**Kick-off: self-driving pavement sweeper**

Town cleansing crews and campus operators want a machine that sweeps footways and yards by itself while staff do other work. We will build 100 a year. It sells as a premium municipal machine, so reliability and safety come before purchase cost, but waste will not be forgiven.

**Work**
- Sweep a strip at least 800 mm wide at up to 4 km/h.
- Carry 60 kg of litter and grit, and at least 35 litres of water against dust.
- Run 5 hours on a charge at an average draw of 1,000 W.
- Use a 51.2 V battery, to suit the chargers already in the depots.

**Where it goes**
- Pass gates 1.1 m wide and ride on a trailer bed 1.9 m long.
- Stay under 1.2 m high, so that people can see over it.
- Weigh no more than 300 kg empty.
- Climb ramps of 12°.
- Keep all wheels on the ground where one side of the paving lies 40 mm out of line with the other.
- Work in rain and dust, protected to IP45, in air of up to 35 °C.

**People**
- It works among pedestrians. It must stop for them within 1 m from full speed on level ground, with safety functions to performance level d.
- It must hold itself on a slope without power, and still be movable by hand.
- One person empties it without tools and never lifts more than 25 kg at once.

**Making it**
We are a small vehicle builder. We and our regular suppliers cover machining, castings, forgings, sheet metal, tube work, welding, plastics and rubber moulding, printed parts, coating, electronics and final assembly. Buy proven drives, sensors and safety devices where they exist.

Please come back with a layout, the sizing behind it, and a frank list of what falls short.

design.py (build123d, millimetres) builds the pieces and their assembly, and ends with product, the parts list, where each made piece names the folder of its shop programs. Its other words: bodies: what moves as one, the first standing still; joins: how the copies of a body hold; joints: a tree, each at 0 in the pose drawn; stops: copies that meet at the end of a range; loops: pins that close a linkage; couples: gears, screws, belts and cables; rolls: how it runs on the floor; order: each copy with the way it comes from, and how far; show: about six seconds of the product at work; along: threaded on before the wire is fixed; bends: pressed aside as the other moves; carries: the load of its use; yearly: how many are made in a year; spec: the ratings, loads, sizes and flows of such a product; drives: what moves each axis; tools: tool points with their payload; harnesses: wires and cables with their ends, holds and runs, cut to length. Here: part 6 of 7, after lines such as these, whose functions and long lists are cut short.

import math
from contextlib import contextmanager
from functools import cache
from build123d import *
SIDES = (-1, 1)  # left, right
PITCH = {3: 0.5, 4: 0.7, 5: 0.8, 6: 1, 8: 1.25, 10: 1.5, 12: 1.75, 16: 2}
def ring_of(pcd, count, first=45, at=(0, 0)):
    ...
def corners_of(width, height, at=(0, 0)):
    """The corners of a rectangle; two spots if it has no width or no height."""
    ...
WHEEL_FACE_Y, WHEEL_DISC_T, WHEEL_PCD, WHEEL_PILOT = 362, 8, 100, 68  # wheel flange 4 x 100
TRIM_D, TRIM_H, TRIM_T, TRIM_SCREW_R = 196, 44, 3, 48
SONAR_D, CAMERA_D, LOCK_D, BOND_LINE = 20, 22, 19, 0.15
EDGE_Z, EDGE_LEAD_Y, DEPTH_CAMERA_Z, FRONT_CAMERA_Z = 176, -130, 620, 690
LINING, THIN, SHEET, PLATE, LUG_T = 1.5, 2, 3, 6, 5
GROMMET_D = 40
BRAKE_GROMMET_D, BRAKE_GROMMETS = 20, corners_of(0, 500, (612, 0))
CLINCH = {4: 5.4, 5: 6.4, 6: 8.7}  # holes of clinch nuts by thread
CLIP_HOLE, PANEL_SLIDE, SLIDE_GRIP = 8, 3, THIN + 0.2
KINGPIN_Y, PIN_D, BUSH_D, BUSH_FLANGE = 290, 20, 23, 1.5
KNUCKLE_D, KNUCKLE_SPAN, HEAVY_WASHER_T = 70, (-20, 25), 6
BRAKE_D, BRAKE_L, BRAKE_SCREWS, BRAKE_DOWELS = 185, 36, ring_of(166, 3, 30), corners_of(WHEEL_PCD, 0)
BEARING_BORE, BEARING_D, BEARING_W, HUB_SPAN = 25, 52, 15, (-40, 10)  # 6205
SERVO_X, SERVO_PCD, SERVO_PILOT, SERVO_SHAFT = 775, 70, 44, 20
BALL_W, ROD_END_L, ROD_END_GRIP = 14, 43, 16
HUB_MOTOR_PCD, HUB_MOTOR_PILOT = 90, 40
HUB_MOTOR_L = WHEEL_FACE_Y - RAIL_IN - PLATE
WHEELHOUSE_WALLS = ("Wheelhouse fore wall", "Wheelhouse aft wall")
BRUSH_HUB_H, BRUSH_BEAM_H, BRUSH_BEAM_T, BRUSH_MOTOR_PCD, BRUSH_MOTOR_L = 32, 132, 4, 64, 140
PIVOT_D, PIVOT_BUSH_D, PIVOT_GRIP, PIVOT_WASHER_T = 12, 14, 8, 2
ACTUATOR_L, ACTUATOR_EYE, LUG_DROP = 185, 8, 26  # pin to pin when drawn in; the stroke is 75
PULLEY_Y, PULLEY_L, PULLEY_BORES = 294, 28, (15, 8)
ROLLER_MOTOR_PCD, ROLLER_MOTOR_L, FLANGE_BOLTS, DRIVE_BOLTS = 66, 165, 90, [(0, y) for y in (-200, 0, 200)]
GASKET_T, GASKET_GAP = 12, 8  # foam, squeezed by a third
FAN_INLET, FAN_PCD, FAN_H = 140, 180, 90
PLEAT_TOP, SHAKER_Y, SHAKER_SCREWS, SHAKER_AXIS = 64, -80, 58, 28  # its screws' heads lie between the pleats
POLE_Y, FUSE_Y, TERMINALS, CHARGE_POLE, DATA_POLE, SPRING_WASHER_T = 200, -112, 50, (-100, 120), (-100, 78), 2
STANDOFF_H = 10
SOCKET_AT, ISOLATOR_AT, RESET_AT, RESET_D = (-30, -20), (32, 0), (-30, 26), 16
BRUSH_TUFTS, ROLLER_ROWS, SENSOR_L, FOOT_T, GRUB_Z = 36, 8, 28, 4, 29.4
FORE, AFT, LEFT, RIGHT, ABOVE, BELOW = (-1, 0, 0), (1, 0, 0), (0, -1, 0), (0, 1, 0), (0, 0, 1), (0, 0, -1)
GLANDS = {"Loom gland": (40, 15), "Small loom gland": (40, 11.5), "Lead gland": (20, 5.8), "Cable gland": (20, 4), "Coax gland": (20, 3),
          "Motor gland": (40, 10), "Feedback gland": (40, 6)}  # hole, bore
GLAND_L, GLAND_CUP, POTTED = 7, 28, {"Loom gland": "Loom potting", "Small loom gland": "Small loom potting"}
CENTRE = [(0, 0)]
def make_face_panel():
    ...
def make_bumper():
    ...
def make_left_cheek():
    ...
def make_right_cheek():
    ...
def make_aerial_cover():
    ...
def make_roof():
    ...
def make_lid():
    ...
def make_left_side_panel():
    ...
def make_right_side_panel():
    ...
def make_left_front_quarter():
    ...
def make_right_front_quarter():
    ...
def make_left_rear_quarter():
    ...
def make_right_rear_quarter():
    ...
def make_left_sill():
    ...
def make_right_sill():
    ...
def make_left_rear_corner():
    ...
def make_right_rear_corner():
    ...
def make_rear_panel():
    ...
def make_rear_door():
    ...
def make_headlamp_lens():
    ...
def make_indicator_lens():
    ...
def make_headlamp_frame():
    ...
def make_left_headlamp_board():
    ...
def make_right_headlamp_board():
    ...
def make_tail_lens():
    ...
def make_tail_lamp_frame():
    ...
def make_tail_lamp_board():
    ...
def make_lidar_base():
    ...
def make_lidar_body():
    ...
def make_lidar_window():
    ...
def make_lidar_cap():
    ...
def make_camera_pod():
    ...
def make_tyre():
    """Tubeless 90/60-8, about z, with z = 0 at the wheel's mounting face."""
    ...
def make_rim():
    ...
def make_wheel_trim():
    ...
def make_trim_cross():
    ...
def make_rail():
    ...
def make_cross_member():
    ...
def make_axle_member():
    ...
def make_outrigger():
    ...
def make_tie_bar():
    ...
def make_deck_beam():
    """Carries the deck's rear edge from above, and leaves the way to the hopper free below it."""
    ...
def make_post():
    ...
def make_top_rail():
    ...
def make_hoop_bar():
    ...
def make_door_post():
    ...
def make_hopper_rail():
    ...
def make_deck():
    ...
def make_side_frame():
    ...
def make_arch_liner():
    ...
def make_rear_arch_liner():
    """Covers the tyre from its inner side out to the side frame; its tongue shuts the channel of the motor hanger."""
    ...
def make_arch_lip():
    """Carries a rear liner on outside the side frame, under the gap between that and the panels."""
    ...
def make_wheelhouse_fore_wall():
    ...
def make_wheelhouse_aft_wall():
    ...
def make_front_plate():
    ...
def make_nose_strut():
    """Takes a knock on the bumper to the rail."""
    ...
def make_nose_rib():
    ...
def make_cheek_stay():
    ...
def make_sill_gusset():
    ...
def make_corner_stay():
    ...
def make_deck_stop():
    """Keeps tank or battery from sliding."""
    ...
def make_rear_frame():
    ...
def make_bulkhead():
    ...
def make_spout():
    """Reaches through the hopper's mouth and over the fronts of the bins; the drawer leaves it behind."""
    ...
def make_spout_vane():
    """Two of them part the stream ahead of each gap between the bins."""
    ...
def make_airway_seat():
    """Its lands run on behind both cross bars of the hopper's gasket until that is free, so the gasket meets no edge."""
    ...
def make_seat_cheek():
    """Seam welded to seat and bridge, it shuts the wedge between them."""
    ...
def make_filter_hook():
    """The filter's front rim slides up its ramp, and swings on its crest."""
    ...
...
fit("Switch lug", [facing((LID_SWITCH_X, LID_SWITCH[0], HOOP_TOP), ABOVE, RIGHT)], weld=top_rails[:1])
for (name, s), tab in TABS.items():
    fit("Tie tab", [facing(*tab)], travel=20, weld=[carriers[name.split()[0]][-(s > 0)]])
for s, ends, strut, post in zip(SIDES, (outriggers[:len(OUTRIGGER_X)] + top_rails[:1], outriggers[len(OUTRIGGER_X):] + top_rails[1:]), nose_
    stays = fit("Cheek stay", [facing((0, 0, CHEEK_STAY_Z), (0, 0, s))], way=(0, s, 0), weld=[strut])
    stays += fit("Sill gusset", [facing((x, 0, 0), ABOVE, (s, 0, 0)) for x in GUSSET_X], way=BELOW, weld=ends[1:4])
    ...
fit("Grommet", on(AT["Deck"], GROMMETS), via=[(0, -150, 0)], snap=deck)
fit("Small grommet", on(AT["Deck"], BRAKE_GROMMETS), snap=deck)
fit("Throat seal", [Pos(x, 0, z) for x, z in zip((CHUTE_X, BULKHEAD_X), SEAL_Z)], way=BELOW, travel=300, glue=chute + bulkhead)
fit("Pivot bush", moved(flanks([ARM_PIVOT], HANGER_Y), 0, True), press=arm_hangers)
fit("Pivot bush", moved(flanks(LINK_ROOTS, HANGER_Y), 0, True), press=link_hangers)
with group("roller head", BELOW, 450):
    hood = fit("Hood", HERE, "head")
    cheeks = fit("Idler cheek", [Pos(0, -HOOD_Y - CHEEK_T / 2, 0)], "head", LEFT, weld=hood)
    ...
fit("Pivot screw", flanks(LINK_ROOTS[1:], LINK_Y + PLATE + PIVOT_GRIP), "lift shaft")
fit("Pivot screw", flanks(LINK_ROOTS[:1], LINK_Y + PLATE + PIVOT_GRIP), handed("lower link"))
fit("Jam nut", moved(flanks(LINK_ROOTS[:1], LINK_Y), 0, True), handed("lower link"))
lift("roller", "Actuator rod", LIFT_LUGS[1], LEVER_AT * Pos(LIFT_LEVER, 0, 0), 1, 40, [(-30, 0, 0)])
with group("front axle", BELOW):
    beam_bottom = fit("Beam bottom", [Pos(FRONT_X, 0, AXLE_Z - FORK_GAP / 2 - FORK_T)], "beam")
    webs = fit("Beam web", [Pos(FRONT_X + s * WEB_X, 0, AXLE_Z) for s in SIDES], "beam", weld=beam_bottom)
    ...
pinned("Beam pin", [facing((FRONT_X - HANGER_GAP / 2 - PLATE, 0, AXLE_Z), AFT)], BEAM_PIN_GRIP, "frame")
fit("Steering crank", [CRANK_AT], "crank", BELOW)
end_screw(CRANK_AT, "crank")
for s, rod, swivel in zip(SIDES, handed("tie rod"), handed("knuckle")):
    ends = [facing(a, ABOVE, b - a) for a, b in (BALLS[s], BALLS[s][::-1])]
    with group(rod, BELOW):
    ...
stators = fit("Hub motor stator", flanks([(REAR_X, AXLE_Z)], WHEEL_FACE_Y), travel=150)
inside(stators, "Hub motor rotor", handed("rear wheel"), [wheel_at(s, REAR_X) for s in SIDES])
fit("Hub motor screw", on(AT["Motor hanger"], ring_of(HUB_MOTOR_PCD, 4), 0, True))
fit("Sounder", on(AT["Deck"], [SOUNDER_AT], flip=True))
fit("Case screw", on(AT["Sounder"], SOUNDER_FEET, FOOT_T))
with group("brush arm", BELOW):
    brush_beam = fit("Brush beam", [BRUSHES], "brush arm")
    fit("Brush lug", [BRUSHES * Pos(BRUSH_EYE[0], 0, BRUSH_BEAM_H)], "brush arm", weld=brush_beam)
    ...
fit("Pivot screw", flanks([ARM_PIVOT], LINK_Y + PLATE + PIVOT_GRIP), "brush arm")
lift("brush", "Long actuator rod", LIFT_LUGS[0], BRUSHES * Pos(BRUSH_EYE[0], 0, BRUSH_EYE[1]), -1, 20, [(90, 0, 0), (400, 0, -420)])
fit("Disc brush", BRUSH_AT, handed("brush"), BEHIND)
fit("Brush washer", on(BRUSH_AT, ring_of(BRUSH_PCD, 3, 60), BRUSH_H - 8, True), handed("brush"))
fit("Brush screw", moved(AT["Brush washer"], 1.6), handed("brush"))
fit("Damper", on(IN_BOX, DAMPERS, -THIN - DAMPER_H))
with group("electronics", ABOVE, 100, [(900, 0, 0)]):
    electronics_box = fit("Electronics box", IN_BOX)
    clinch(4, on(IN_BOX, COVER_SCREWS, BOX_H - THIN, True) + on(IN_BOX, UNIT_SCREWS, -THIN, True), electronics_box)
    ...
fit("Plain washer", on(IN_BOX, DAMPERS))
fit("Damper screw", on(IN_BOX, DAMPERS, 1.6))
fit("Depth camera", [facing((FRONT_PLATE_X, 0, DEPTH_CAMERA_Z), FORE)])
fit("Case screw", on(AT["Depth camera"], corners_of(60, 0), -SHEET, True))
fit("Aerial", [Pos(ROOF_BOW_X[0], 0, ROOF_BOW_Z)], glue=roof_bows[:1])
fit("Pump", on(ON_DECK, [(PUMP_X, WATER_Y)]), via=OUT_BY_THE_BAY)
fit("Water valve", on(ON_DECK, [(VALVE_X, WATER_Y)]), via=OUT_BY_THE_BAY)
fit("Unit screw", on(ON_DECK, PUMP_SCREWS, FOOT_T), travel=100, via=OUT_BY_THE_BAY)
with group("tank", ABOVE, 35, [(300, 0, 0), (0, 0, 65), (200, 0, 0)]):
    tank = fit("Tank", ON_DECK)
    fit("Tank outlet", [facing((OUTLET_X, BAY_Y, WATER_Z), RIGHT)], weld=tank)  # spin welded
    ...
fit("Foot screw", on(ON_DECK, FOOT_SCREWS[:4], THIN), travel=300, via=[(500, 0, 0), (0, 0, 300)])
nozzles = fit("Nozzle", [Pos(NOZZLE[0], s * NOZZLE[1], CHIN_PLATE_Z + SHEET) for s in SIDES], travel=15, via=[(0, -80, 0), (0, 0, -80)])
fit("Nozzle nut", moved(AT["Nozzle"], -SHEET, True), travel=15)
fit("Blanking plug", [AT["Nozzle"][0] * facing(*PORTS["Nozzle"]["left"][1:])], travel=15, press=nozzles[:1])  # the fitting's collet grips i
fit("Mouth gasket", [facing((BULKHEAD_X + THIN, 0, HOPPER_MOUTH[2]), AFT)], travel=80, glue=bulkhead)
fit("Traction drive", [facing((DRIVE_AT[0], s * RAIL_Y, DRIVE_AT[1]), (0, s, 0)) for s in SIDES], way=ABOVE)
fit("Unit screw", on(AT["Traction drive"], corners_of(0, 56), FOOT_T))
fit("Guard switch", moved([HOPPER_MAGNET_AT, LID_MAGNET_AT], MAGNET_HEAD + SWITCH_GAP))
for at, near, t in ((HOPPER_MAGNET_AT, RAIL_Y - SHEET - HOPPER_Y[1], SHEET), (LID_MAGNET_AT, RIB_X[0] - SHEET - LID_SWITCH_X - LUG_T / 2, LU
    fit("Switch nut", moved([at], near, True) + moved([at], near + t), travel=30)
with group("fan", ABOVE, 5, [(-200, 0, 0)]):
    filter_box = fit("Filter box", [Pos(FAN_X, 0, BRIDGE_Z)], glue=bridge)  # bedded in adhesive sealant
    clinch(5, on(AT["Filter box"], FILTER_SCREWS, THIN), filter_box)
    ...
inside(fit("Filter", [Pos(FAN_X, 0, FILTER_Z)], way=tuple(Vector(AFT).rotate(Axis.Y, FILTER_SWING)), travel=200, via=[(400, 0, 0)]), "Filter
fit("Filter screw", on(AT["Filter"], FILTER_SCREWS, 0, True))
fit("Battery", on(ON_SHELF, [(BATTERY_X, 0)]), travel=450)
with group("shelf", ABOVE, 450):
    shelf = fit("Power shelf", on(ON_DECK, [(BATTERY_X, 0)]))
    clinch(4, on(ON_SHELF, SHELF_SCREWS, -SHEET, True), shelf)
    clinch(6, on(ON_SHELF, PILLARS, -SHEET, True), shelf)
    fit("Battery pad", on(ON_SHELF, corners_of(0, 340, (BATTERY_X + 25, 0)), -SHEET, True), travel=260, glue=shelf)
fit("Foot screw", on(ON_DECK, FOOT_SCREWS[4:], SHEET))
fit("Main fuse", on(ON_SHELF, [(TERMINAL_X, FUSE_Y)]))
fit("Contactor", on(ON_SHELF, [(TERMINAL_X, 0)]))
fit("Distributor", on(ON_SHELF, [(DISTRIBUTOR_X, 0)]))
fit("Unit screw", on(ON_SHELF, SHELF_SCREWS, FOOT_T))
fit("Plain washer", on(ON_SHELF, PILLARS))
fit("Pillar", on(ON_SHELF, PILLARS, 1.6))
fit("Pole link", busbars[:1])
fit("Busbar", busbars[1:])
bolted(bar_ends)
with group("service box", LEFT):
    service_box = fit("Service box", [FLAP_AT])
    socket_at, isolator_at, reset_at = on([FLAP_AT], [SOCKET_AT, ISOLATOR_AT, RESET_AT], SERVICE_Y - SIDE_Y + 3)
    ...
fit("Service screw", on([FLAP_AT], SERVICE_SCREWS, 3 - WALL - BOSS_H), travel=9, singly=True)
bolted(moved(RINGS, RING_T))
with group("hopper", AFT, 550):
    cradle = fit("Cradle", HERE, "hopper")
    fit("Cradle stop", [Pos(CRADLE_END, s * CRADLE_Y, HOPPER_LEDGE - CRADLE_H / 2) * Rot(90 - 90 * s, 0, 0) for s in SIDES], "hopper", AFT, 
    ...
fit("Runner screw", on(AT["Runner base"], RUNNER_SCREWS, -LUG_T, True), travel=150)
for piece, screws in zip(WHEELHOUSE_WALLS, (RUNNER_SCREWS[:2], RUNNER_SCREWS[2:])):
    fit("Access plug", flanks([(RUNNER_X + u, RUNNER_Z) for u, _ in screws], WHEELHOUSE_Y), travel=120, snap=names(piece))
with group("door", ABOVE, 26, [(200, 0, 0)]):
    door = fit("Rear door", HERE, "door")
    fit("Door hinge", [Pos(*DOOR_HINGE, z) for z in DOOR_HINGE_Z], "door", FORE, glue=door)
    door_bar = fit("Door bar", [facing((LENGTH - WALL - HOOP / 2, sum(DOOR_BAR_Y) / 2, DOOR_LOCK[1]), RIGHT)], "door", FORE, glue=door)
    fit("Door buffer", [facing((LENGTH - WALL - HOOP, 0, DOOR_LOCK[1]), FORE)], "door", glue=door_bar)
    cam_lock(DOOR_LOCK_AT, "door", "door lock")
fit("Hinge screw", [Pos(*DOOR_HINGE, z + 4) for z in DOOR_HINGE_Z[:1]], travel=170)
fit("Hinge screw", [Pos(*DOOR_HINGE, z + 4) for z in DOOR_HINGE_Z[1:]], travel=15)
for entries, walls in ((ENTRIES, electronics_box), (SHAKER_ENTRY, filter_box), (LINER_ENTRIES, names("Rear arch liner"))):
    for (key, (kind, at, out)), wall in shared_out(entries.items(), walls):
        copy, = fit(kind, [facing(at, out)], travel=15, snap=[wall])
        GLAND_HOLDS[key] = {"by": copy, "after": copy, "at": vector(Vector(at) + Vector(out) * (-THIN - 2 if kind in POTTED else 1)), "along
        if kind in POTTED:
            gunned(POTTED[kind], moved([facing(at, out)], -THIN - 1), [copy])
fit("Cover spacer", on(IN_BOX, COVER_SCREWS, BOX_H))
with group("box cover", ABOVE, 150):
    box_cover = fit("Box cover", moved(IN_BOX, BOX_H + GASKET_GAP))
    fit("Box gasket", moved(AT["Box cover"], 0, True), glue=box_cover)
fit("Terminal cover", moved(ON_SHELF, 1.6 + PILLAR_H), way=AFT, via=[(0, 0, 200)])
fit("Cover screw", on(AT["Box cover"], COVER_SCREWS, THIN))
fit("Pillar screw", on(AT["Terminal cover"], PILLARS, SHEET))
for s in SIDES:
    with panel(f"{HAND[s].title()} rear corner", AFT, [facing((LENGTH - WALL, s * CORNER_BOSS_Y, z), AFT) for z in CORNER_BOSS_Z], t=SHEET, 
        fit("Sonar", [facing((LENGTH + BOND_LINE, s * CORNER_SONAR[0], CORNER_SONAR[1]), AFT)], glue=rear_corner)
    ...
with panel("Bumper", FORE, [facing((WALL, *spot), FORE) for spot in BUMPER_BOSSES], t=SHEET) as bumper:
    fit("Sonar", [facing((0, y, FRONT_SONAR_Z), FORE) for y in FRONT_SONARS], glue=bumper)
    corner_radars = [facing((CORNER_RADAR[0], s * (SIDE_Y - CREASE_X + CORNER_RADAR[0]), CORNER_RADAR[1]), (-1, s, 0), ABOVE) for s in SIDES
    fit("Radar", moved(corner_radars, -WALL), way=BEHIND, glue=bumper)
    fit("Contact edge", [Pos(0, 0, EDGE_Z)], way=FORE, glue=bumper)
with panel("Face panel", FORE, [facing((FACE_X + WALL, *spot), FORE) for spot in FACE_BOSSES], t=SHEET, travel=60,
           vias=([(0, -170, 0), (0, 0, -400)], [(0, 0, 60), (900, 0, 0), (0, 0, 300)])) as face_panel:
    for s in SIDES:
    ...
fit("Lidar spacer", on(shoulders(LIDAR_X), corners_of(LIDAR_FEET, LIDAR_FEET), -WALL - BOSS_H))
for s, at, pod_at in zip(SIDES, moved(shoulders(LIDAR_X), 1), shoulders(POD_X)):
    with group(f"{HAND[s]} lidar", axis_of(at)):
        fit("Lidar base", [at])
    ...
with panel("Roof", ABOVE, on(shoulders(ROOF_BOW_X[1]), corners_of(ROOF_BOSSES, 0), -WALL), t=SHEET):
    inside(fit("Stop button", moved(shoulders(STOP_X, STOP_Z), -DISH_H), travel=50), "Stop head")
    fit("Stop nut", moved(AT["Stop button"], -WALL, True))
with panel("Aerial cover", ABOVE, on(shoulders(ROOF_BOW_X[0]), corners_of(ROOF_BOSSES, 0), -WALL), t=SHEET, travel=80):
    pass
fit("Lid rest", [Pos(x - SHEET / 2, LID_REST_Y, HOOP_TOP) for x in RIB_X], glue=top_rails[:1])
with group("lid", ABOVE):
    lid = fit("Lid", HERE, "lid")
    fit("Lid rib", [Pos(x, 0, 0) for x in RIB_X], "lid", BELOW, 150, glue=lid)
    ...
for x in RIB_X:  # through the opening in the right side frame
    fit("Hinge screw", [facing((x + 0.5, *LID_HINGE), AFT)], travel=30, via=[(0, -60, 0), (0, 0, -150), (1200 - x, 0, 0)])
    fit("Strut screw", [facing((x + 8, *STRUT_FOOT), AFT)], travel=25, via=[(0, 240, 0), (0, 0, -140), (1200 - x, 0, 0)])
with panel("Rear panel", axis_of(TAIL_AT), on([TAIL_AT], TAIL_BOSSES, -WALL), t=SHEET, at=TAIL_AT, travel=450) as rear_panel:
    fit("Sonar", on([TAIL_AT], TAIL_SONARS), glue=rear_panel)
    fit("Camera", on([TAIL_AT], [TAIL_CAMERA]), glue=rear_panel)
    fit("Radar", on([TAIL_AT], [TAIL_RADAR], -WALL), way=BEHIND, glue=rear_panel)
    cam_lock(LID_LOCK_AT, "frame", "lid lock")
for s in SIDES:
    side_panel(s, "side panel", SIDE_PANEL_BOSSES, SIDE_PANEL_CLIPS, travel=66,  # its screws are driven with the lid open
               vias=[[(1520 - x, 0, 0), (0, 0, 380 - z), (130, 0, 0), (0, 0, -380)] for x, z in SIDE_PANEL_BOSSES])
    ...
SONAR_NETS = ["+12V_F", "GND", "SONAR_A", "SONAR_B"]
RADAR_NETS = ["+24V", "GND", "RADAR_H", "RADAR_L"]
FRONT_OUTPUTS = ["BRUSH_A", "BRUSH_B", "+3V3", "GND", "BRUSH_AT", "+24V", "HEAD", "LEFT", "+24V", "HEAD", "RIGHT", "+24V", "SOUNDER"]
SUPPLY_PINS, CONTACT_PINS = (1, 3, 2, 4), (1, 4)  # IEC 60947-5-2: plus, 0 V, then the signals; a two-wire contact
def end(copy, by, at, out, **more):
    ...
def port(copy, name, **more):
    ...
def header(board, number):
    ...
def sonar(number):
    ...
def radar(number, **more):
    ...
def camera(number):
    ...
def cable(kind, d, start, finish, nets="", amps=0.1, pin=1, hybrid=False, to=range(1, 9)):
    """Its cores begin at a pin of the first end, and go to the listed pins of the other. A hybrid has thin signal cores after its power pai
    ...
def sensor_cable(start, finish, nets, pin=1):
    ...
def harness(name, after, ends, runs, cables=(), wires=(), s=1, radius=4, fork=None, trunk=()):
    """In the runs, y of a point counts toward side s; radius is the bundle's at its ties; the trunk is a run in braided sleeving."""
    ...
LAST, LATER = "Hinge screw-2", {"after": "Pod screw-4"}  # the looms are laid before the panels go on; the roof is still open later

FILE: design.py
# To the nose
harness("Bumper loom", LAST,
        {"sonars": header("Controller", 2), "relay": port("Safety relay-1", "edge"), "edge": end("Contact edge-1", "M8 3", (10, EDGE_LEAD_Y, 0), AFT),
         **{f"sonar {n}": sonar(n + 2) for n in range(1, 5)}, "radar 1": radar(1), "radar 2": radar(2)},
        [["sonars", 230, (265, 240, 545), (190, 255, 510), "nose entry"], ["chin 3", 180, "chin 4", 165, (88, -250, 260), "sonar 4"],
         ["relay", 145, (180, 235, 550), "nose entry"], ["chin 1", 160, (88, 235, 265), "sonar 1"], ["chin 2", 175, (88, 95, 260), "sonar 2"],
         ["chin 3", 170, (88, -80, 260), "sonar 3"], ["chin 2", 205, (92, 135, 225), (72, 130, 178), "edge"],
         ["chin 1", 260, (95, 300, 325), (125, 300, 290), "radar 1"], ["chin 4", 215, (90, -290, 330), (125, -300, 290), "radar 2"]],
        [*[sensor_cable("sonars", f"sonar {n}", SONAR_NETS, 4 * n - 3) for n in range(1, 5)], *[sensor_cable("relay", f"radar {n}", RADAR_NETS, 4 * n - 1) for n in (1, 2)],
         cable("2x0.25 cable", 4.2, "relay", "edge", "EDGE_OUT EDGE_IN", to=CONTACT_PINS)], s=-1, radius=7,
        trunk=["nose entry", 300, (175, 348, 442), (130, 325, 345), "chin 1", 95, "chin 2", 205, "chin 3"])
harness("Headlamp loom", LAST,
        {"outputs": header("Switch", 3), "actuator": port("Actuator-2", "lead"), "sounder": port("Sounder-1", "power"),
         **{HAND[s]: {"board": f"{HAND[s].title()} headlamp board-1", "ref": "J1"} for s in SIDES}},
        [["outputs", 220, (255, 240, 540), (185, 255, 510), "nose entry", 325, (172, 345, 442), (112, 292, 386), "lift", 180, "actuator"],
         ["outputs", 190, (255, 245, 550), (210, 265, 528), "sounder entry", 375, (195, 350, 505), (184, 350, 442), (194, 290, 382), (185, 200, 412), "sounder"],
         ["outputs", 160, (260, 255, 560), "lamp entry", 130, (205, 335, 550), "right"],
         ["outputs", 690, (240, 185, 575), (160, 100, 560), (160, -180, 560), (225, -265, 560), "far lamp entry", 130, (205, -335, 550), "left"]],
        [cable("2x0.5 robot cable", 5.8, "outputs", "actuator", FRONT_OUTPUTS[:5], 1.5, hybrid=True), cable("3x0.25 cable", 4.3, "outputs", "left", FRONT_OUTPUTS[5:8], pin=6),
         cable("3x0.25 cable", 4.3, "outputs", "right", FRONT_OUTPUTS[8:11], pin=9),
         cable("2x0.25 cable", 4.2, "outputs", "sounder", FRONT_OUTPUTS[11:], pin=12, to=SUPPLY_PINS)])
harness("Front radar cable", LAST, {"relay": port("Safety relay-1", "radar"), "radar": radar(3, exit=list(LEFT))},
        [["relay", 95, (180, 190, 558), "radar entry", 195, (95, 215, 550), (90, 190, 505), "radar"]], [sensor_cable("relay", "radar", RADAR_NETS)], s=-1)
harness("Front camera cable", LAST, {"video": port("Computer-1", "front camera"), "eye": camera(1)},
        [["video", 53, "far camera entry", 145, (95, -48, 525), "camera", 125, (105, -20, 675), "eye"]], [cable("coax", 3, "video", "eye")], radius=2)
harness("Depth camera cable", LAST, {"computer": port("Computer-1", "depth"), "eye": end("Depth camera-1", "USB-C", (0, 0, 0), BELOW)},
        [["computer", 45, "camera entry", 170, (100, 40, 525), (108, 15, 595), "eye"]], [cable("USB cable", 4, "computer", "eye", amps=0.6)])

# Water
for name, source, sink, way in (("Suction hose", ("Tank outlet-1", "out"), ("Pump-1", "in"), [57]), ("Pressure hose", ("Pump-1", "out"), ("Water valve-1", "in"), [73]),
                                ("Spray hose", ("Water valve-1", "out"), ("Nozzle-2", "right"),
                                 [190, "deck hose", 355, (215, 335, 480), (180, 345, 442), (165, 305, 365), "strut", 150, (62, 262, 215)]),
                                ("Link hose", ("Nozzle-2", "left"), ("Nozzle-1", "right"), [405, (40, 120, 198), (40, -120, 198)])):
    harness(name, "Nozzle-2", {"source": port(*source), "sink": port(*sink)}, [["source", *way, "sink"]],
            [{"kind": "PU hose 8x6", "d": 8, "from": "source", "to": "sink"}], radius=4.5)


if __name__ == "__main__":
    assembly = Compound(children=[
        *[at * make_rail() for at in AT["Rail"]],  # Rail
        *[at * make_cross_member() for at in AT["Cross member"]],  # Cross member
        *[at * make_axle_member() for at in AT["Axle member"]],  # Axle member
        *[at * make_outrigger() for at in AT["Outrigger"]],  # Outrigger
        *[at * make_front_beam_hanger() for at in AT["Front beam hanger"]],  # Front beam hanger
        *[at * make_rear_beam_hanger() for at in AT["Rear beam hanger"]],  # Rear beam hanger
        *[at * make_hanger_box() for at in AT["Hanger box"]],  # Hanger box
        *[at * make_motor_hanger() for at in AT["Motor hanger"]],  # Motor hanger
        *[at * make_tie_bar() for at in AT["Tie bar"]],  # Tie bar
        *[at * make_arm_hanger() for at in AT["Arm hanger"]],  # Arm hanger
        *[at * make_link_hanger() for at in AT["Link hanger"]],  # Link hanger
        *[at * make_actuator_lug() for at in AT["Actuator lug"]],  # Actuator lug
        *[at * make_bulkhead() for at in AT["Bulkhead"]],  # Bulkhead
        *[at * make_hopper_rail() for at in AT["Hopper rail"]],  # Hopper rail
        *[at * make_deck() for at in AT["Deck"]],  # Deck
        *[at * make_deck_beam() for at in AT["Deck beam"]],  # Deck beam
        *[at * make_chute() for at in AT["Chute"]],  # Chute
        *[at * flanged(6, CLINCH[6], 0.9, 11, 4) for at in AT["Clinch nut M6"]],  # Clinch nut M6
        *[at * flanged(4, CLINCH[4], 0.9, 7.9, 2) for at in AT["Clinch nut M4"]],  # Clinch nut M4
        *[at * make_deck_stop() for at in AT["Deck stop"]],  # Deck stop
        *[at * make_filter_bridge() for at in AT["Filter bridge"]],  # Filter bridge
        *[at * make_front_plate() for at in AT["Front plate"]],  # Front plate
        *[at * make_nose_strut() for at in AT["Nose strut"]],  # Nose strut
        *[at * make_nose_rib() for at in AT["Nose rib"]],  # Nose rib
        *[at * make_post() for at in AT["Post"]],  # Post
        *[at * make_top_rail() for at in AT["Top rail"]],  # Top rail
        *[at * make_hoop_bar() for at in AT["Hoop bar"]],  # Hoop bar
        *[at * make_door_post() for at in AT["Door post"]],  # Door post
        *[at * make_door_lug() for at in AT["Door lug"]],  # Door lug
        *[at * make_door_keeper() for at in AT["Door keeper"]],  # Door keeper
        *[at * make_rear_frame() for at in AT["Rear frame"]],  # Rear frame
        *[at * make_lidar_bow() for at in AT["Lidar bow"]],  # Lidar bow
        *[at * flanged(5, CLINCH[5], 0.9, 8.7, 2) for at in AT["Clinch nut M5"]],  # Clinch nut M5
        *[at * make_roof_bow() for at in AT["Roof bow"]],  # Roof bow
        *[at * make_hinge_lug() for at in AT["Hinge lug"]],  # Hinge lug
        *[at * make_strut_lug() for at in AT["Strut lug"]],  # Strut lug
        *[at * make_switch_lug() for at in AT["Switch lug"]],  # Switch lug
        *[at * make_tie_tab() for at in AT["Tie tab"]],  # Tie tab
        *[at * make_cheek_stay() for at in AT["Cheek stay"]],  # Cheek stay
        *[at * make_sill_gusset() for at in AT["Sill gusset"]],  # Sill gusset
        *[at * make_corner_stay() for at in AT["Corner stay"]],  # Corner stay
        *[at * make_side_frame() for at in AT["Side frame"]],  # Side frame
        *[at * make_arch_liner() for at in AT["Arch liner"]],  # Arch liner
        *[at * make_rear_arch_liner() for at in AT["Rear arch liner"]],  # Rear arch liner
        *[at * make_arch_lip() for at in AT["Arch lip"]],  # Arch lip
        *[at * make_wheelhouse_fore_wall() for at in AT["Wheelhouse fore wall"]],  # Wheelhouse fore wall
        *[at * make_wheelhouse_aft_wall() for at in AT["Wheelhouse aft wall"]],  # Wheelhouse aft wall
        *[at * make_access_plug() for at in AT["Access plug"]],  # Access plug
        *[at * make_gasket_carrier() for at in AT["Gasket carrier"]],  # Gasket carrier
        *[at * make_spout() for at in AT["Spout"]],  # Spout
        *[at * make_spout_vane() for at in AT["Spout vane"]],  # Spout vane
        *[at * make_airway_seat() for at in AT["Airway seat"]],  # Airway seat
        *[at * make_seat_cheek() for at in AT["Seat cheek"]],  # Seat cheek
        *[at * make_filter_hook() for at in AT["Filter hook"]],  # Filter hook
        *[at * make_corner_bracket() for at in AT["Corner bracket"]],  # Corner bracket
        *[at * grommet(GROMMET_D, GROMMET_D - 8) for at in AT["Grommet"]],  # Grommet
        *[at * grommet(BRAKE_GROMMET_D, BRAKE_GROMMET_D - 6) for at in AT["Small grommet"]],  # Small grommet
        *[at * flanged(PIVOT_D, PIVOT_BUSH_D, PLATE, 20, 1) for at in AT["Pivot bush"]],  # Pivot bush
        *[at * make_hood() for at in AT["Hood"]],  # Hood
        *[at * make_idler_cheek() for at in AT["Idler cheek"]],  # Idler cheek
        *[at * make_drive_cheek() for at in AT["Drive cheek"]],  # Drive cheek
        *[at * make_litter_guide() for at in AT["Litter guide"]],  # Litter guide
        *[at * make_throat_plate() for at in AT["Throat plate"]],  # Throat plate
        *[at * make_throat_seal() for at in AT["Throat seal"]],  # Throat seal
        *[at * make_flange_bearing() for at in AT["Flange bearing"]],  # Flange bearing
        *[at * make_flange_bearing_ring() for at in AT["Flange bearing ring"]],  # Flange bearing ring
        *[at * cap_screw(10, 30) for at in AT["Bearing bolt"]],  # Bearing bolt
        *[at * lock_nut(10) for at in AT["Head nut"]],  # Head nut
        *[at * make_roller_motor() for at in AT["Roller motor"]],  # Roller motor
        *[at * make_roller_motor_shaft() for at in AT["Roller motor shaft"]],  # Roller motor shaft
        *[at * ring(5.3, 10, 1) for at in AT["Motor washer"]],  # Motor washer
        *[at * button_screw(5, 16) for at in AT["Roller motor screw"]],  # Roller motor screw
        *[at * make_rock_shaft() for at in AT["Rock shaft"]],  # Rock shaft
        *[at * make_lift_lever() for at in AT["Lift lever"]],  # Lift lever
        *[at * make_upper_link() for at in AT["Upper link"]],  # Upper link
        *[at * make_lower_link() for at in AT["Lower link"]],  # Lower link
        *[at * shoulder_screw(PIVOT_D, PIVOT_GRIP) for at in AT["Pivot screw"]],  # Pivot screw
        *[at * ring(10.2, 20, PIVOT_WASHER_T) for at in AT["Pivot washer"]],  # Pivot washer
        *[at * thin_nut(10, 16, 8.4) for at in AT["Pivot nut"]],  # Pivot nut
        *[at * make_side_skirt() for at in AT["Side skirt"]],  # Side skirt
        *[at * make_side_clamp() for at in AT["Side clamp"]],  # Side clamp
        *[at * button_screw(5, 16) for at in AT["Skirt screw"]],  # Skirt screw
        *[at * lock_nut(5) for at in AT["Skirt nut"]],  # Skirt nut
        *[at * make_front_skirt() for at in AT["Front skirt"]],  # Front skirt
        *[at * make_cross_clamp() for at in AT["Cross clamp"]],  # Cross clamp
        *[at * make_back_skirt() for at in AT["Back skirt"]],  # Back skirt
        *[at * make_roller_brush() for at in AT["Roller brush"]],  # Roller brush
        *[at * make_roller_shaft() for at in AT["Roller shaft"]],  # Roller shaft

        *[at * set_screw(6, 6) for at in AT["Grub screw"]],  # Grub screw
        *[at * cap_screw(6, 20) for at in AT["Drive bolt"]],  # Drive bolt
        *[at * make_pulley_key() for at in AT["Pulley key"]],  # Pulley key
        *[at * make_roller_pulley() for at in AT["Roller pulley"]],  # Roller pulley
        *[at * make_motor_pulley() for at in AT["Motor pulley"]],  # Motor pulley
        *[at * set_screw(4, 6) for at in AT["Set screw"]],  # Set screw
        *[at * make_belt() for at in AT["Belt"]],  # Belt
        *[at * make_belt_guard() for at in AT["Belt guard"]],  # Belt guard
        *[at * button_screw(4, 8) for at in AT["Guard screw"]],  # Guard screw
        *[at * thin_nut(10, 16, 5) for at in AT["Jam nut"]],  # Jam nut
        *[at * make_actuator() for at in AT["Actuator"]],  # Actuator
        *[at * make_actuator_rod() for at in AT["Actuator rod"]],  # Actuator rod
        *[at * make_long_actuator_rod() for at in AT["Long actuator rod"]],  # Long actuator rod
        *[at * shoulder_screw(ACTUATOR_EYE, 20) for at in AT["Clevis screw"]],  # Clevis screw
        *[at * lock_nut(6) for at in AT["Clevis nut"]],  # Clevis nut
        *[at * make_beam_bottom() for at in AT["Beam bottom"]],  # Beam bottom
        *[at * make_beam_web() for at in AT["Beam web"]],  # Beam web
        *[at * make_beam_boss() for at in AT["Beam boss"]],  # Beam boss
        *[at * make_beam_top() for at in AT["Beam top"]],  # Beam top
        *[at * flanged(PIN_D, BUSH_D, 20, 30, BUSH_FLANGE) for at in AT["Axle bush"]],  # Axle bush
        *[at * make_beam_buffer() for at in AT["Beam buffer"]],  # Beam buffer
        *[at * make_knuckle() for at in AT["Knuckle"]],  # Knuckle
        *[at * make_steering_arm() for at in AT["Steering arm"]],  # Steering arm
        *[at * make_brake_plate() for at in AT["Brake plate"]],  # Brake plate
        *[at * make_kingpin() for at in AT["Kingpin"]],  # Kingpin
        *[at * ring(13, 30, HEAVY_WASHER_T) for at in AT["Pin washer"]],  # Pin washer
        *[at * lock_nut(12) for at in AT["Pin nut"]],  # Pin nut
        *[at * make_brake_stator() for at in AT["Brake stator"]],  # Brake stator
        *[at * make_brake_rotor() for at in AT["Brake rotor"]],  # Brake rotor
        *[at * cap_screw(5, 12) for at in AT["Brake screw"]],  # Brake screw
        *[at * make_front_hub() for at in AT["Front hub"]],  # Front hub
        *[at * peg(8, 20) for at in AT["Brake dowel"]],  # Brake dowel
        *[at * ring(34, BEARING_D, BEARING_W) for at in AT["Wheel bearing outer"]],  # Wheel bearing outer
        *[at * ring(BEARING_BORE, 33.6, BEARING_W) for at in AT["Wheel bearing inner"]],  # Wheel bearing inner
        *[at * make_hub_spacer() for at in AT["Hub spacer"]],  # Hub spacer
        *[at * ring(17, 32, HEAVY_WASHER_T) for at in AT["Stub washer"]],  # Stub washer
        *[at * lock_nut(16) for at in AT["Stub nut"]],  # Stub nut
        *[at * make_steering_servo() for at in AT["Steering servo"]],  # Steering servo
        *[at * make_servo_shaft() for at in AT["Servo shaft"]],  # Servo shaft
        *[at * cap_screw(8, 25) for at in AT["Servo screw"]],  # Servo screw
        *[at * make_beam_pin() for at in AT["Beam pin"]],  # Beam pin
        *[at * make_steering_crank() for at in AT["Steering crank"]],  # Steering crank
        *[at * ring(6.4, 25, 1.5) for at in AT["Shaft washer"]],  # Shaft washer
        *[at * cap_screw(6, 16) for at in AT["Shaft screw"]],  # Shaft screw
        *[at * make_tie_rod() for at in AT["Tie rod"]],  # Tie rod
        *[at * make_rod_end() for at in AT["Rod end"]],  # Rod end
        *[at * make_rod_end_ball() for at in AT["Rod end ball"]],  # Rod end ball
        *[at * ring(10.5, 20, 2) for at in AT["Ball washer"]],  # Ball washer
        *[at * cap_screw(10, 30) for at in AT["Ball screw"]],  # Ball screw
        *[at * make_hub_motor_stator() for at in AT["Hub motor stator"]],  # Hub motor stator
        *[at * make_hub_motor_rotor() for at in AT["Hub motor rotor"]],  # Hub motor rotor
        *[at * cap_screw(10, 20) for at in AT["Hub motor screw"]],  # Hub motor screw
        *[at * make_brush_beam() for at in AT["Brush beam"]],  # Brush beam
        *[at * make_brush_lug() for at in AT["Brush lug"]],  # Brush lug
        *[at * make_brush_arm() for at in AT["Brush arm"]],  # Brush arm
        *[at * make_brush_motor() for at in AT["Brush motor"]],  # Brush motor
        *[at * make_brush_shaft() for at in AT["Brush shaft"]],  # Brush shaft
        *[at * cap_screw(6, 16) for at in AT["Brush motor screw"]],  # Brush motor screw
        *[at * make_brush_hub() for at in AT["Brush hub"]],  # Brush hub
        *[at * make_disc_brush() for at in AT["Disc brush"]],  # Disc brush
        *[at * ring(6.4, 12, 1.6) for at in AT["Brush washer"]],  # Brush washer
        *[at * cap_screw(6, 20) for at in AT["Brush screw"]],  # Brush screw
        *[at * make_damper() for at in AT["Damper"]],  # Damper
        *[at * lock_nut(6) for at in AT["Damper nut"]],  # Damper nut
        *[at * make_electronics_box() for at in AT["Electronics box"]],  # Electronics box
        *[at * ring(3, 4.2, STANDOFF_H + THIN) for at in AT["Standoff"]],  # Standoff
        *[at * make_computer() for at in AT["Computer"]],  # Computer
        *[at * make_converter() for at in AT["Converter"]],  # Converter
        *[at * make_safety_relay() for at in AT["Safety relay"]],  # Safety relay
        *[at * make_controller_board() for at in AT["Controller board"]],  # Controller board
        *[at * make_switch_board() for at in AT["Switch board"]],  # Switch board
        *[at * button_screw(4, 10) for at in AT["Case screw"]],  # Case screw
        *[at * button_screw(3, 6) for at in AT["Board screw"]],  # Board screw
        *[at * ring(6.4, 12, 1.6) for at in AT["Plain washer"]],  # Plain washer
        *[at * button_screw(6, 8) for at in AT["Damper screw"]],  # Damper screw
        *[at * make_depth_camera() for at in AT["Depth camera"]],  # Depth camera
        *[at * make_aerial() for at in AT["Aerial"]],  # Aerial
        *[at * make_pump() for at in AT["Pump"]],  # Pump
        *[at * make_water_valve() for at in AT["Water valve"]],  # Water valve
        *[at * button_screw(4, 10) for at in AT["Unit screw"]],  # Unit screw
        *[at * make_tank() for at in AT["Tank"]],  # Tank
        *[at * make_tank_outlet() for at in AT["Tank outlet"]],  # Tank outlet
        *[at * make_tank_cap() for at in AT["Tank cap"]],  # Tank cap
        *[at * make_tank_strap() for at in AT["Tank strap"]],  # Tank strap
        *[at * make_tank_pad() for at in AT["Tank pad"]],  # Tank pad
        *[at * button_screw(6, 12) for at in AT["Foot screw"]],  # Foot screw
        *[at * make_nozzle() for at in AT["Nozzle"]],  # Nozzle
        *[at * thin_nut(8, 13, 4) for at in AT["Nozzle nut"]],  # Nozzle nut
        *[at * make_blanking_plug() for at in AT["Blanking plug"]],  # Blanking plug
        *[at * make_mouth_gasket() for at in AT["Mouth gasket"]],  # Mouth gasket
        *[at * make_traction_drive() for at in AT["Traction drive"]],  # Traction drive
        *[at * make_guard_switch() for at in AT["Guard switch"]],  # Guard switch
        *[at * make_guard_magnet() for at in AT["Guard magnet"]],  # Guard magnet
        *[at * thin_nut(12, 17, 4) for at in AT["Switch nut"]],  # Switch nut
        *[at * make_filter_box() for at in AT["Filter box"]],  # Filter box
        *[at * make_sealant_bead() for at in AT["Sealant bead"]],  # Sealant bead
        *[at * make_fan_gasket() for at in AT["Fan gasket"]],  # Fan gasket
        *[at * ring(5.3, 10, GASKET_GAP) for at in AT["Fan spacer"]],  # Fan spacer
        *[at * make_fan_housing() for at in AT["Fan housing"]],  # Fan housing
        *[at * make_fan_impeller() for at in AT["Fan impeller"]],  # Fan impeller
        *[at * cap_screw(5, 20) for at in AT["Fan screw"]],  # Fan screw
        *[at * make_shaker() for at in AT["Shaker"]],  # Shaker
        *[at * make_shaker_bar() for at in AT["Shaker bar"]],  # Shaker bar
        *[at * button_screw(5, 10) for at in AT["Shaker screw"]],  # Shaker screw
        *[at * make_exhaust_duct() for at in AT["Exhaust duct"]],  # Exhaust duct
        *[at * make_filter() for at in AT["Filter"]],  # Filter
        *[at * make_filter_seal() for at in AT["Filter seal"]],  # Filter seal
        *[at * make_airway_gasket() for at in AT["Airway gasket"]],  # Airway gasket
        *[at * make_filter_screw() for at in AT["Filter screw"]],  # Filter screw
        *[at * make_battery() for at in AT["Battery"]],  # Battery
        *[at * make_power_shelf() for at in AT["Power shelf"]],  # Power shelf
        *[at * make_battery_pad() for at in AT["Battery pad"]],  # Battery pad
        *[at * make_main_fuse() for at in AT["Main fuse"]],  # Main fuse
        *[at * make_contactor() for at in AT["Contactor"]],  # Contactor
        *[at * make_distributor() for at in AT["Distributor"]],  # Distributor
        *[at * make_pillar() for at in AT["Pillar"]],  # Pillar
        *[at * make_busbar() for at in AT["Busbar"]],  # Busbar
        *[at * make_pole_link() for at in AT["Pole link"]],  # Pole link
        *[at * ring(8.4, 18, SPRING_WASHER_T) for at in AT["Terminal washer"]],  # Terminal washer
        *[at * cap_screw(8, 16) for at in AT["Terminal screw"]],  # Terminal screw
        *[at * make_service_box() for at in AT["Service box"]],  # Service box
        *[at * make_charge_socket() for at in AT["Charge socket"]],  # Charge socket
        *[at * make_isolator() for at in AT["Isolator"]],  # Isolator
        *[at * thin_nut(30, 36, 5) for at in AT["Service nut"]],  # Service nut
        *[at * make_reset_switch() for at in AT["Reset switch"]],  # Reset switch
        *[at * thin_nut(RESET_D, 19, 3) for at in AT["Reset nut"]],  # Reset nut
        *[at * peg(10, 3) for at in AT["Flap magnet"]],  # Flap magnet
        *[at * make_charge_flap() for at in AT["Charge flap"]],  # Charge flap
        *[at * peg(3, 20) for at in AT["Flap pin"]],  # Flap pin
        *[at * button_screw(4, 8) for at in AT["Service screw"]],  # Service screw
        *[at * make_hopper() for at in AT["Hopper"]],  # Hopper
        *[at * make_cradle() for at in AT["Cradle"]],  # Cradle
        *[at * runner_track() for at in AT["Runner base"]],  # Runner base
        *[at * make_runner_middle() for at in AT["Runner middle"]],  # Runner middle
        *[at * runner_track() for at in AT["Runner carriage"]],  # Runner carriage
        *[at * button_screw(6, 10) for at in AT["Runner screw"]],  # Runner screw
        *[at * button_screw(6, 8) for at in AT["Carriage screw"]],  # Carriage screw
        *[at * make_bin() for at in AT["Bin"]],  # Bin
        *[at * make_bin_handle() for at in AT["Bin handle"]],  # Bin handle
        *[at * make_cradle_stop() for at in AT["Cradle stop"]],  # Cradle stop
        *[at * make_cradle_bearer() for at in AT["Cradle bearer"]],  # Cradle bearer
        *[at * make_bearer_strap() for at in AT["Bearer strap"]],  # Bearer strap
        *[at * make_hopper_handle() for at in AT["Hopper handle"]],  # Hopper handle
        *[at * ring(6.4, 25, 1.5) for at in AT["Handle washer"]],  # Handle washer
        *[at * button_screw(6, 16) for at in AT["Handle screw"]],  # Handle screw
        *[at * make_rear_door() for at in AT["Rear door"]],  # Rear door
        *[at * make_door_hinge() for at in AT["Door hinge"]],  # Door hinge
        *[at * make_door_bar() for at in AT["Door bar"]],  # Door bar
        *[at * make_door_buffer() for at in AT["Door buffer"]],  # Door buffer
        *[at * make_lock_barrel() for at in AT["Lock barrel"]],  # Lock barrel
        *[at * make_lock_plug() for at in AT["Lock plug"]],  # Lock plug
        *[at * thin_nut(LOCK_D, 22, 3) for at in AT["Lock nut"]],  # Lock nut
        *[at * make_lock_cam() for at in AT["Lock cam"]],  # Lock cam
        *[at * ring(4.3, 12, 1) for at in AT["Cam washer"]],  # Cam washer
        *[at * button_screw(4, 10) for at in AT["Cam screw"]],  # Cam screw
        *[at * shoulder_screw(6, 4) for at in AT["Hinge screw"]],  # Hinge screw
        *[at * make_box_cover() for at in AT["Box cover"]],  # Box cover
        *[at * gland(*GLANDS["Loom gland"], GLAND_CUP) for at in AT["Loom gland"]],  # Loom gland
        *[at * gland(*GLANDS["Small loom gland"], GLAND_CUP) for at in AT["Small loom gland"]],  # Small loom gland
        *[at * gland(*GLANDS["Lead gland"]) for at in AT["Lead gland"]],  # Lead gland
        *[at * gland(*GLANDS["Cable gland"]) for at in AT["Cable gland"]],  # Cable gland
        *[at * gland(*GLANDS["Coax gland"]) for at in AT["Coax gland"]],  # Coax gland
        *[at * gland(*GLANDS["Motor gland"]) for at in AT["Motor gland"]],  # Motor gland
        *[at * gland(*GLANDS["Feedback gland"]) for at in AT["Feedback gland"]],  # Feedback gland
        *[at * ring(GLANDS["Loom gland"][1], GLAND_CUP, GLAND_L + THIN + 1) for at in AT["Loom potting"]],  # Loom potting
        *[at * ring(GLANDS["Small loom gland"][1], GLAND_CUP, GLAND_L + THIN + 1) for at in AT["Small loom potting"]],  # Small loom potting
        *[at * make_box_fan() for at in AT["Box fan"]],  # Box fan
        *[at * make_box_outlet() for at in AT["Box outlet"]],  # Box outlet
        *[at * ring(4.3, 8, GASKET_GAP) for at in AT["Cover spacer"]],  # Cover spacer
        *[at * make_box_bead() for at in AT["Box bead"]],  # Box bead
        *[at * make_box_gasket() for at in AT["Box gasket"]],  # Box gasket
        *[at * make_terminal_cover() for at in AT["Terminal cover"]],  # Terminal cover
        *[at * button_screw(4, 16) for at in AT["Cover screw"]],  # Cover screw
        *[at * button_screw(6, 12) for at in AT["Pillar screw"]],  # Pillar screw
        *[at * make_left_rear_corner() for at in AT["Left rear corner"]],  # Left rear corner
        *[at * make_panel_boss() for at in AT["Panel boss"]],  # Panel boss
        *[at * make_sonar() for at in AT["Sonar"]],  # Sonar
        *[at * button_screw(6, 12) for at in AT["Panel screw"]],  # Panel screw
        *[at * make_left_rear_quarter() for at in AT["Left rear quarter"]],  # Left rear quarter
        *[at * make_tail_lamp_frame() for at in AT["Tail lamp frame"]],  # Tail lamp frame
        *[at * make_tail_lamp_board() for at in AT["Tail lamp board"]],  # Tail lamp board
        *[at * make_tail_lens() for at in AT["Tail lens"]],  # Tail lens
        *[at * make_left_sill() for at in AT["Left sill"]],  # Left sill
        *[at * make_panel_clip() for at in AT["Panel clip"]],  # Panel clip
        *[at * shoulder_screw(CLIP_HOLE, SLIDE_GRIP) for at in AT["Sliding screw"]],  # Sliding screw
        *[at * make_left_front_quarter() for at in AT["Left front quarter"]],  # Left front quarter
        *[at * make_left_cheek() for at in AT["Left cheek"]],  # Left cheek
        *[at * make_right_rear_corner() for at in AT["Right rear corner"]],  # Right rear corner
        *[at * make_right_rear_quarter() for at in AT["Right rear quarter"]],  # Right rear quarter
        *[at * make_right_sill() for at in AT["Right sill"]],  # Right sill
        *[at * make_right_front_quarter() for at in AT["Right front quarter"]],  # Right front quarter
        *[at * make_right_cheek() for at in AT["Right cheek"]],  # Right cheek
        *[at * make_bumper() for at in AT["Bumper"]],  # Bumper
        *[at * make_radar() for at in AT["Radar"]],  # Radar
        *[at * make_sounder() for at in AT["Sounder"]],  # Sounder
        *[at * make_contact_edge() for at in AT["Contact edge"]],  # Contact edge
        *[at * make_face_panel() for at in AT["Face panel"]],  # Face panel
        *[at * make_headlamp_frame() for at in AT["Headlamp frame"]],  # Headlamp frame
        *[at * make_left_headlamp_board() for at in AT["Left headlamp board"]],  # Left headlamp board
        *[at * make_headlamp_lens() for at in AT["Headlamp lens"]],  # Headlamp lens
        *[at * make_indicator_lens() for at in AT["Indicator lens"]],  # Indicator lens
        *[at * make_right_headlamp_board() for at in AT["Right headlamp board"]],  # Right headlamp board
        *[at * make_camera() for at in AT["Camera"]],  # Camera
        *[at * ring(5.3, 10, 20) for at in AT["Lidar spacer"]],  # Lidar spacer
        *[at * make_lidar_base() for at in AT["Lidar base"]],  # Lidar base
        *[at * make_lidar_body() for at in AT["Lidar body"]],  # Lidar body
        *[at * make_lidar_window() for at in AT["Lidar window"]],  # Lidar window
        *[at * make_lidar_cap() for at in AT["Lidar cap"]],  # Lidar cap
        *[at * cap_screw(4, 16) for at in AT["Lidar screw"]],  # Lidar screw
        *[at * button_screw(5, 35) for at in AT["Lidar base screw"]],  # Lidar base screw
        *[at * make_camera_pod() for at in AT["Camera pod"]],  # Camera pod
        *[at * tapping_screw(3.9, 13) for at in AT["Pod screw"]],  # Pod screw
        *[at * make_roof() for at in AT["Roof"]],  # Roof
        *[at * make_stop_button() for at in AT["Stop button"]],  # Stop button
        *[at * make_stop_head() for at in AT["Stop head"]],  # Stop head
        *[at * thin_nut(22, 27, 3) for at in AT["Stop nut"]],  # Stop nut
        *[at * make_aerial_cover() for at in AT["Aerial cover"]],  # Aerial cover
        *[at * peg(20, 20) for at in AT["Lid rest"]],  # Lid rest
        *[at * make_lid() for at in AT["Lid"]],  # Lid
        *[at * make_lid_rib() for at in AT["Lid rib"]],  # Lid rib
        *[at * make_lid_keeper() for at in AT["Lid keeper"]],  # Lid keeper
        *[at * make_strut_tube() for at in AT["Strut tube"]],  # Strut tube

        *[at * make_strut_rod() for at in AT["Strut rod"]],  # Strut rod
        *[at * shoulder_screw(6, 8) for at in AT["Strut screw"]],  # Strut screw
        *[at * thin_nut(5, 8, 2.5) for at in AT["Strut nut"]],  # Strut nut
        *[at * make_rear_panel() for at in AT["Rear panel"]],  # Rear panel
        *[at * make_left_side_panel() for at in AT["Left side panel"]],  # Left side panel
        *[at * make_rim() for at in AT["Rim"]],  # Rim
        *[at * make_tyre() for at in AT["Tyre"]],  # Tyre
        *[at * cap_screw(10, 20) for at in AT["Wheel bolt"]],  # Wheel bolt
        *[at * make_wheel_trim() for at in AT["Wheel trim"]],  # Wheel trim
        *[at * make_trim_cross() for at in AT["Trim cross"]],  # Trim cross
        *[at * cap_screw(5, 10) for at in AT["Trim screw"]],  # Trim screw
        *[at * make_right_side_panel() for at in AT["Right side panel"]],  # Right side panel
    ])


# ---------------------------------------------------------------- the product

SILVER, BLACK, STEEL, STAINLESS, SHEET_ALLOY = "#b9b7c4 paint", "#17181b paint", "mild steel S235", "stainless steel 304", "aluminium 5052-H32"
MADE = {  # material and finish: pieces
    ("ABS", SILVER): ["Left cheek", "Right cheek", "Roof", "Lid", "Left side panel", "Right side panel", "Left front quarter", "Right front quarter", "Left rear quarter",
                      "Right rear quarter", "Left sill", "Right sill", "Left rear corner", "Right rear corner", "Rear panel", "Rear door"],
    ("ABS", "#8a8d99 paint"): ["Bumper"],
    ("PC", "#101114 plastic"): ["Face panel", "Aerial cover"],
    ("ABS", "black plastic"): ["Terminal cover"],
    ("ABS", "white plastic"): ["Trim cross", "Headlamp frame", "Tail lamp frame"],
    ("acrylic", "white plastic"): ["Headlamp lens"],
    ("acrylic", "#ff9060 plastic"): ["Indicator lens"],
    ("acrylic", "#ff6a3c plastic"): ["Tail lens"],
    ("PA12", "black plastic"): ["Camera pod", "Service box"],
    ("ASA", "black plastic"): ["Wheel trim"],
    ("PA12", SILVER): ["Charge flap"],
    (STEEL, BLACK): ["Rail", "Cross member", "Axle member", "Outrigger", "Tie bar", "Post", "Top rail", "Hoop bar",
                     "Door post", "Hopper rail", "Deck", "Deck beam", "Chute", "Litter guide", "Cradle", "Side frame", "Arch liner",
                     "Rear arch liner", "Arch lip", *WHEELHOUSE_WALLS,
                     "Spout", "Spout vane", "Airway seat", "Seat cheek", "Filter hook", "Cradle stop", "Cradle bearer", "Bearer strap",
                     "Front plate", "Rear frame", "Bulkhead", "Filter bridge", "Front beam hanger", "Rear beam hanger", "Hanger box",
                     "Nose strut", "Nose rib", "Cheek stay", "Sill gusset", "Corner stay", "Deck stop", "Motor hanger", "Arm hanger", "Link hanger", "Actuator lug",
                     "Strut lug", "Switch lug", "Tie tab", "Hinge lug", "Door lug", "Door keeper", "Corner bracket",
                     "Lidar bow", "Roof bow", "Beam bottom", "Beam web",
                     "Beam boss", "Rock shaft", "Brush beam", "Brush arm", "Brush lug", "Upper link", "Lower link", "Lift lever", "Power shelf"],
    ("structural steel S355", BLACK): ["Beam top", "Knuckle", "Steering arm", "Brake plate"],
    ("steel C45", BLACK): ["Steering crank"],
    ("steel C45", "zinc steel"): ["Front hub", "Hub spacer"],
    ("stainless steel 420", "stainless steel"): ["Kingpin", "Beam pin"],
    (STAINLESS, "stainless steel"): ["Tie rod", "Idler cheek", "Drive cheek", "Hood", "Throat plate", "Shaker bar", "Side clamp", "Cross clamp", "Roller shaft",
                                     "Belt guard", "Tank strap", "Lid rib", "Lid keeper", "Door hinge"],
    ("aluminium 6061-T6", "aluminium"): ["Lidar base", "Brush hub", "Exhaust duct", "Door bar", "Bin handle"],
    (SHEET_ALLOY, "aluminium"): ["Filter box", "Electronics box", "Box cover"],
    ("copper", "tin"): ["Busbar"],
    ("rubber EPDM", "black rubber"): ["Side skirt", "Front skirt", "Back skirt"],
    ("foam", "black rubber"): ["Mouth gasket", "Fan gasket", "Box gasket", "Battery pad", "Tank pad"],  # EPDM; fitted, gaskets press with 5 kPa, pads with 60
    ("HDPE", "#202124 plastic"): ["Hopper", "Bin"],
    ("HDPE", "#e6e6dc plastic"): ["Tank"],
    ("FR4", "green plastic"): ["Controller board", "Switch board", "Left headlamp board", "Right headlamp board", "Tail lamp board"],
}
STANDARD = {  # screws without a lock nut go in with medium threadlocker, save those in plastics and on terminals
    "ISO4762 M10x20": ["Wheel bolt", "Hub motor screw"], "ISO4762 M10x30": ["Bearing bolt", "Ball screw"], "ISO4762 M8x25": ["Servo screw"],
    "ISO4762 M8x16": ["Terminal screw"], "ISO4762 M6x16": ["Shaft screw", "Brush motor screw"], "ISO7380 M6x16": ["Handle screw"], "ISO7380 M6x10": ["Runner screw"],
    "ISO4762 M6x20": ["Brush screw", "Drive bolt"],
    "ISO4762 M5x20": ["Fan screw"], "ISO4762 M5x12": ["Brake screw"],
    "ISO4762 M5x10": ["Trim screw"], "ISO4762 M4x16": ["Lidar screw"],
    "ISO7380 M6x12": ["Panel screw", "Foot screw"], "ISO7380 M6x8": ["Damper screw", "Carriage screw"], "ISO7380 M5x35": ["Lidar base screw"],
    "ISO7380 M5x16": ["Skirt screw", "Roller motor screw"], "ISO7380 M5x10": ["Shaker screw"],
    "ISO7380 M4x10": ["Case screw", "Cam screw", "Unit screw"], "ISO7380 M4x8": ["Service screw", "Guard screw"], "ISO7380 M4x16": ["Cover screw"],
    "ISO7380 M3x6": ["Board screw"], "ISO4026 M4x6": ["Set screw"], "ISO4026 M6x6": ["Grub screw"],
    "TAPPING 3.9x13": ["Pod screw"],
    "ISO7040 M16": ["Stub nut"], "ISO7040 M12": ["Pin nut"], "ISO7040 M10": ["Head nut"], "ISO7040 M6": ["Clevis nut", "Damper nut"], "ISO7040 M5": ["Skirt nut"],
    "ISO4032 M10": ["Pivot nut"], "ISO4035 M10": ["Jam nut"], "ISO4035 M8": ["Nozzle nut"], "ISO4035 M5": ["Strut nut"],
    "ISO7089 M10": ["Ball washer"], "ISO7089 M6": ["Brush washer", "Plain washer"], "ISO7089 M5": ["Motor washer"],
    **{f"CLINCH M{d}": [f"Clinch nut M{d}"] for d in CLINCH}, "STANDOFF M3x12": ["Standoff"],
    "MAGNET 10x3": ["Flap magnet"], "ISO2338 3x20": ["Flap pin"], "ISO2338 8x20": ["Brake dowel"],
}


def tapped(d, spots, start, end, male=False, pitch=None):
    return [{"male": male, "d": d, "pitch": pitch or PITCH[d], "from": vector((u, v, start)), "to": vector((u, v, end))} for u, v in spots]


def radial(d, start, end):
    return [{"male": False, "d": d, "pitch": PITCH[d], "from": list(start), "to": list(end)}]


INOX = ("stainless steel", "stainless steel")
CASE, ZINC, BRIGHT, PLASTIC, RUBBER = ("aluminium", BLACK), ("steel", "zinc steel"), ("steel", "bright steel"), ("PA6", "black plastic"), ("rubber", "black rubber")
BOUGHT = {  # what is ordered: its parts, each with material and finish, grams and threads
    "wheel with tubeless tyre 90/60-8 on an aluminium rim, 4 x 100, 150 kg": {
        "Rim": (CASE, 1500, tapped(5, ring_of(2 * TRIM_SCREW_R, 4, 0), WHEEL_DISC_T, 0)),
        "Tyre": (RUBBER, 1900)},
    "geared hub motor 48 V 750 W, planetary 10:1, 75 N m, IP65, with absolute SSI encoder on a lead of its own, and spring brake, 60 N m at the wheel, with hand release and release switch": {
        "Hub motor stator": (CASE, 7500, tapped(10, ring_of(HUB_MOTOR_PCD, 4), -HUB_MOTOR_L, 18 - HUB_MOTOR_L)),
        "Hub motor rotor": (CASE, 4500, tapped(10, ring_of(WHEEL_PCD, 4), 0, -16))},
    "spring-applied brake 185 x 36, 24 V 20 W, 60 N m, IP65, bore 72, with hand release and release switch, driven by two dowels; M8: coil 1 and 3, switch 2 and 4": {
        "Brake stator": (ZINC, 3500, tapped(5, BRAKE_SCREWS, 0, 10)), "Brake rotor": (("aluminium", "aluminium"), 300)},
    "servo gear motor 48 V 150 W, planetary 200:1, 60 N m, IP65, with absolute encoder and CAN driver with safe torque off": {
        "Steering servo": (CASE, 3900, tapped(8, ring_of(SERVO_PCD, 4), 0, 20)), "Servo shaft": (BRIGHT, 350, tapped(6, CENTRE, -45, -26))},
    "brushless gear motor 48 V 100 W, planetary 25:1, 7 N m, IP65, with CAN driver with safe torque off": {
        "Brush motor": (CASE, 2400, tapped(6, ring_of(BRUSH_MOTOR_PCD, 4), 0, 16)), "Brush shaft": (BRIGHT, 190, tapped(6, CENTRE, -42, -23))},
    "brushless motor 48 V 500 W, 3000 rpm, IP65, with CAN driver with safe torque off": {
        "Roller motor": (CASE, 3400, tapped(5, ring_of(ROLLER_MOTOR_PCD, 4), 0, 14)),
        "Roller motor shaft": (BRIGHT, 100)},
    "electric linear actuator 24 V, 750 N, 15 mm/s, stroke 75, IP66, self-locking, with potentiometer and end switches; short or long fork": {
        "Actuator": (("aluminium", "aluminium"), 850),
        "Actuator rod": (BRIGHT, 150), "Long actuator rod": (BRIGHT, 195)},
    "radial blower with brushless motor 48 V 500 W, 3000 rpm, IP55, finger guard and CAN driver with safe torque off": {
        "Fan housing": (CASE, 4800, tapped(5, ring_of(FAN_PCD, 4), 0, 10)),
        "Fan impeller": (("aluminium", "aluminium"), 1100)},
    "vibration motor 24 V 20 W, IP65": {"Shaker": (CASE, 450, tapped(5, corners_of(SHAKER_SCREWS, 0), 0, 11))},
    "pleated polyester panel filter 360 x 360 x 70, class M, with foam seal": {"Filter": (("PET", "white plastic"), 1600), "Filter seal": (("foam", "black rubber"), 12)},
    "push-on edge seal, clip for a 5 mm edge with an EPDM sponge bulb 16 x 14.5, slip coated, vulcanised to a frame": {
        "Gasket carrier": (("rubber EPDM", "black rubber"), 90), "Airway gasket": (("foam", "black rubber"), 100)},
    **{f"MS polymer sealant, filling of a gland's cup round a {GLANDS[kind][1]} mm loom": {potting: (("rubber", "grey plastic"), 7)} for kind, potting in POTTED.items()},
    "self-adhesive rubber lip seal 50 x 20, by the metre": {"Throat seal": (("rubber EPDM", "black rubber"), 65)},
    "MS polymer sealant, bead 6 x 6": {"Sealant bead": (("rubber", "grey plastic"), 7)},
    "MS polymer sealant, bead 6 x 6 x 144": {"Box bead": (("rubber", "grey plastic"), 7)},
    "side brush 360 mm, polypropylene bristles, three bolts": {"Disc brush": (("PP", "#1c1c1e plastic"), 1100)},
    "half shell of a split roller brush 250 x 500, nylon bristles, bore 20": {"Roller brush": (PLASTIC, 1600)},
    "sealed deep groove ball bearing 6205-2RS C3, 25 x 52 x 15": {"Wheel bearing outer": (BRIGHT, 88), "Wheel bearing inner": (BRIGHT, 42)},
    "two-bolt flange ball bearing UCFL204 with triple lip seals": {
        "Flange bearing": (("cast iron", BLACK), 388),
        "Flange bearing ring": (BRIGHT, 72, radial(6, (0, -14, GRUB_Z), (0, -10, GRUB_Z)))},
    "timing pulley HTD 5M, 60 teeth, 15 wide, bore 15 with keyway": {
        "Roller pulley": (("aluminium", "aluminium"), 370, radial(4, (0, -20, PULLEY_L - 4), (0, -7, PULLEY_L - 4)))},
    "timing pulley HTD 5M, 16 teeth, 15 wide, bore 8": {"Motor pulley": (BRIGHT, 70, radial(4, (0, -10, PULLEY_L - 4), (0, -3.5, PULLEY_L - 4)))},
    "timing belt round-tooth 5 mm, 15 wide, endless, 600 long, 120 teeth": {"Belt": (RUBBER, 30)},
    "parallel key DIN6885 A 5 x 5 x 20, steel C45": {"Pulley key": (BRIGHT, 4)},
    "sealed rod end ISO 12240-4 K, bore 10, tapped M10": {"Rod end": (ZINC, 55, radial(10, (ROD_END_L, 0, 0), (ROD_END_L - 20, 0, 0))), "Rod end ball": (BRIGHT, 17)},
    "flanged composite bush 20 x 23 x 21.5, flange 30": {"Axle bush": (BRIGHT, 20)},
    "flanged composite bush 12 x 14 x 7, flange 20": {"Pivot bush": (BRIGHT, 3.5)},
    "rubber blanking plug for a 14 mm hole in 1.5 mm sheet": {"Access plug": (("rubber EPDM", "black rubber"), 1.5)},
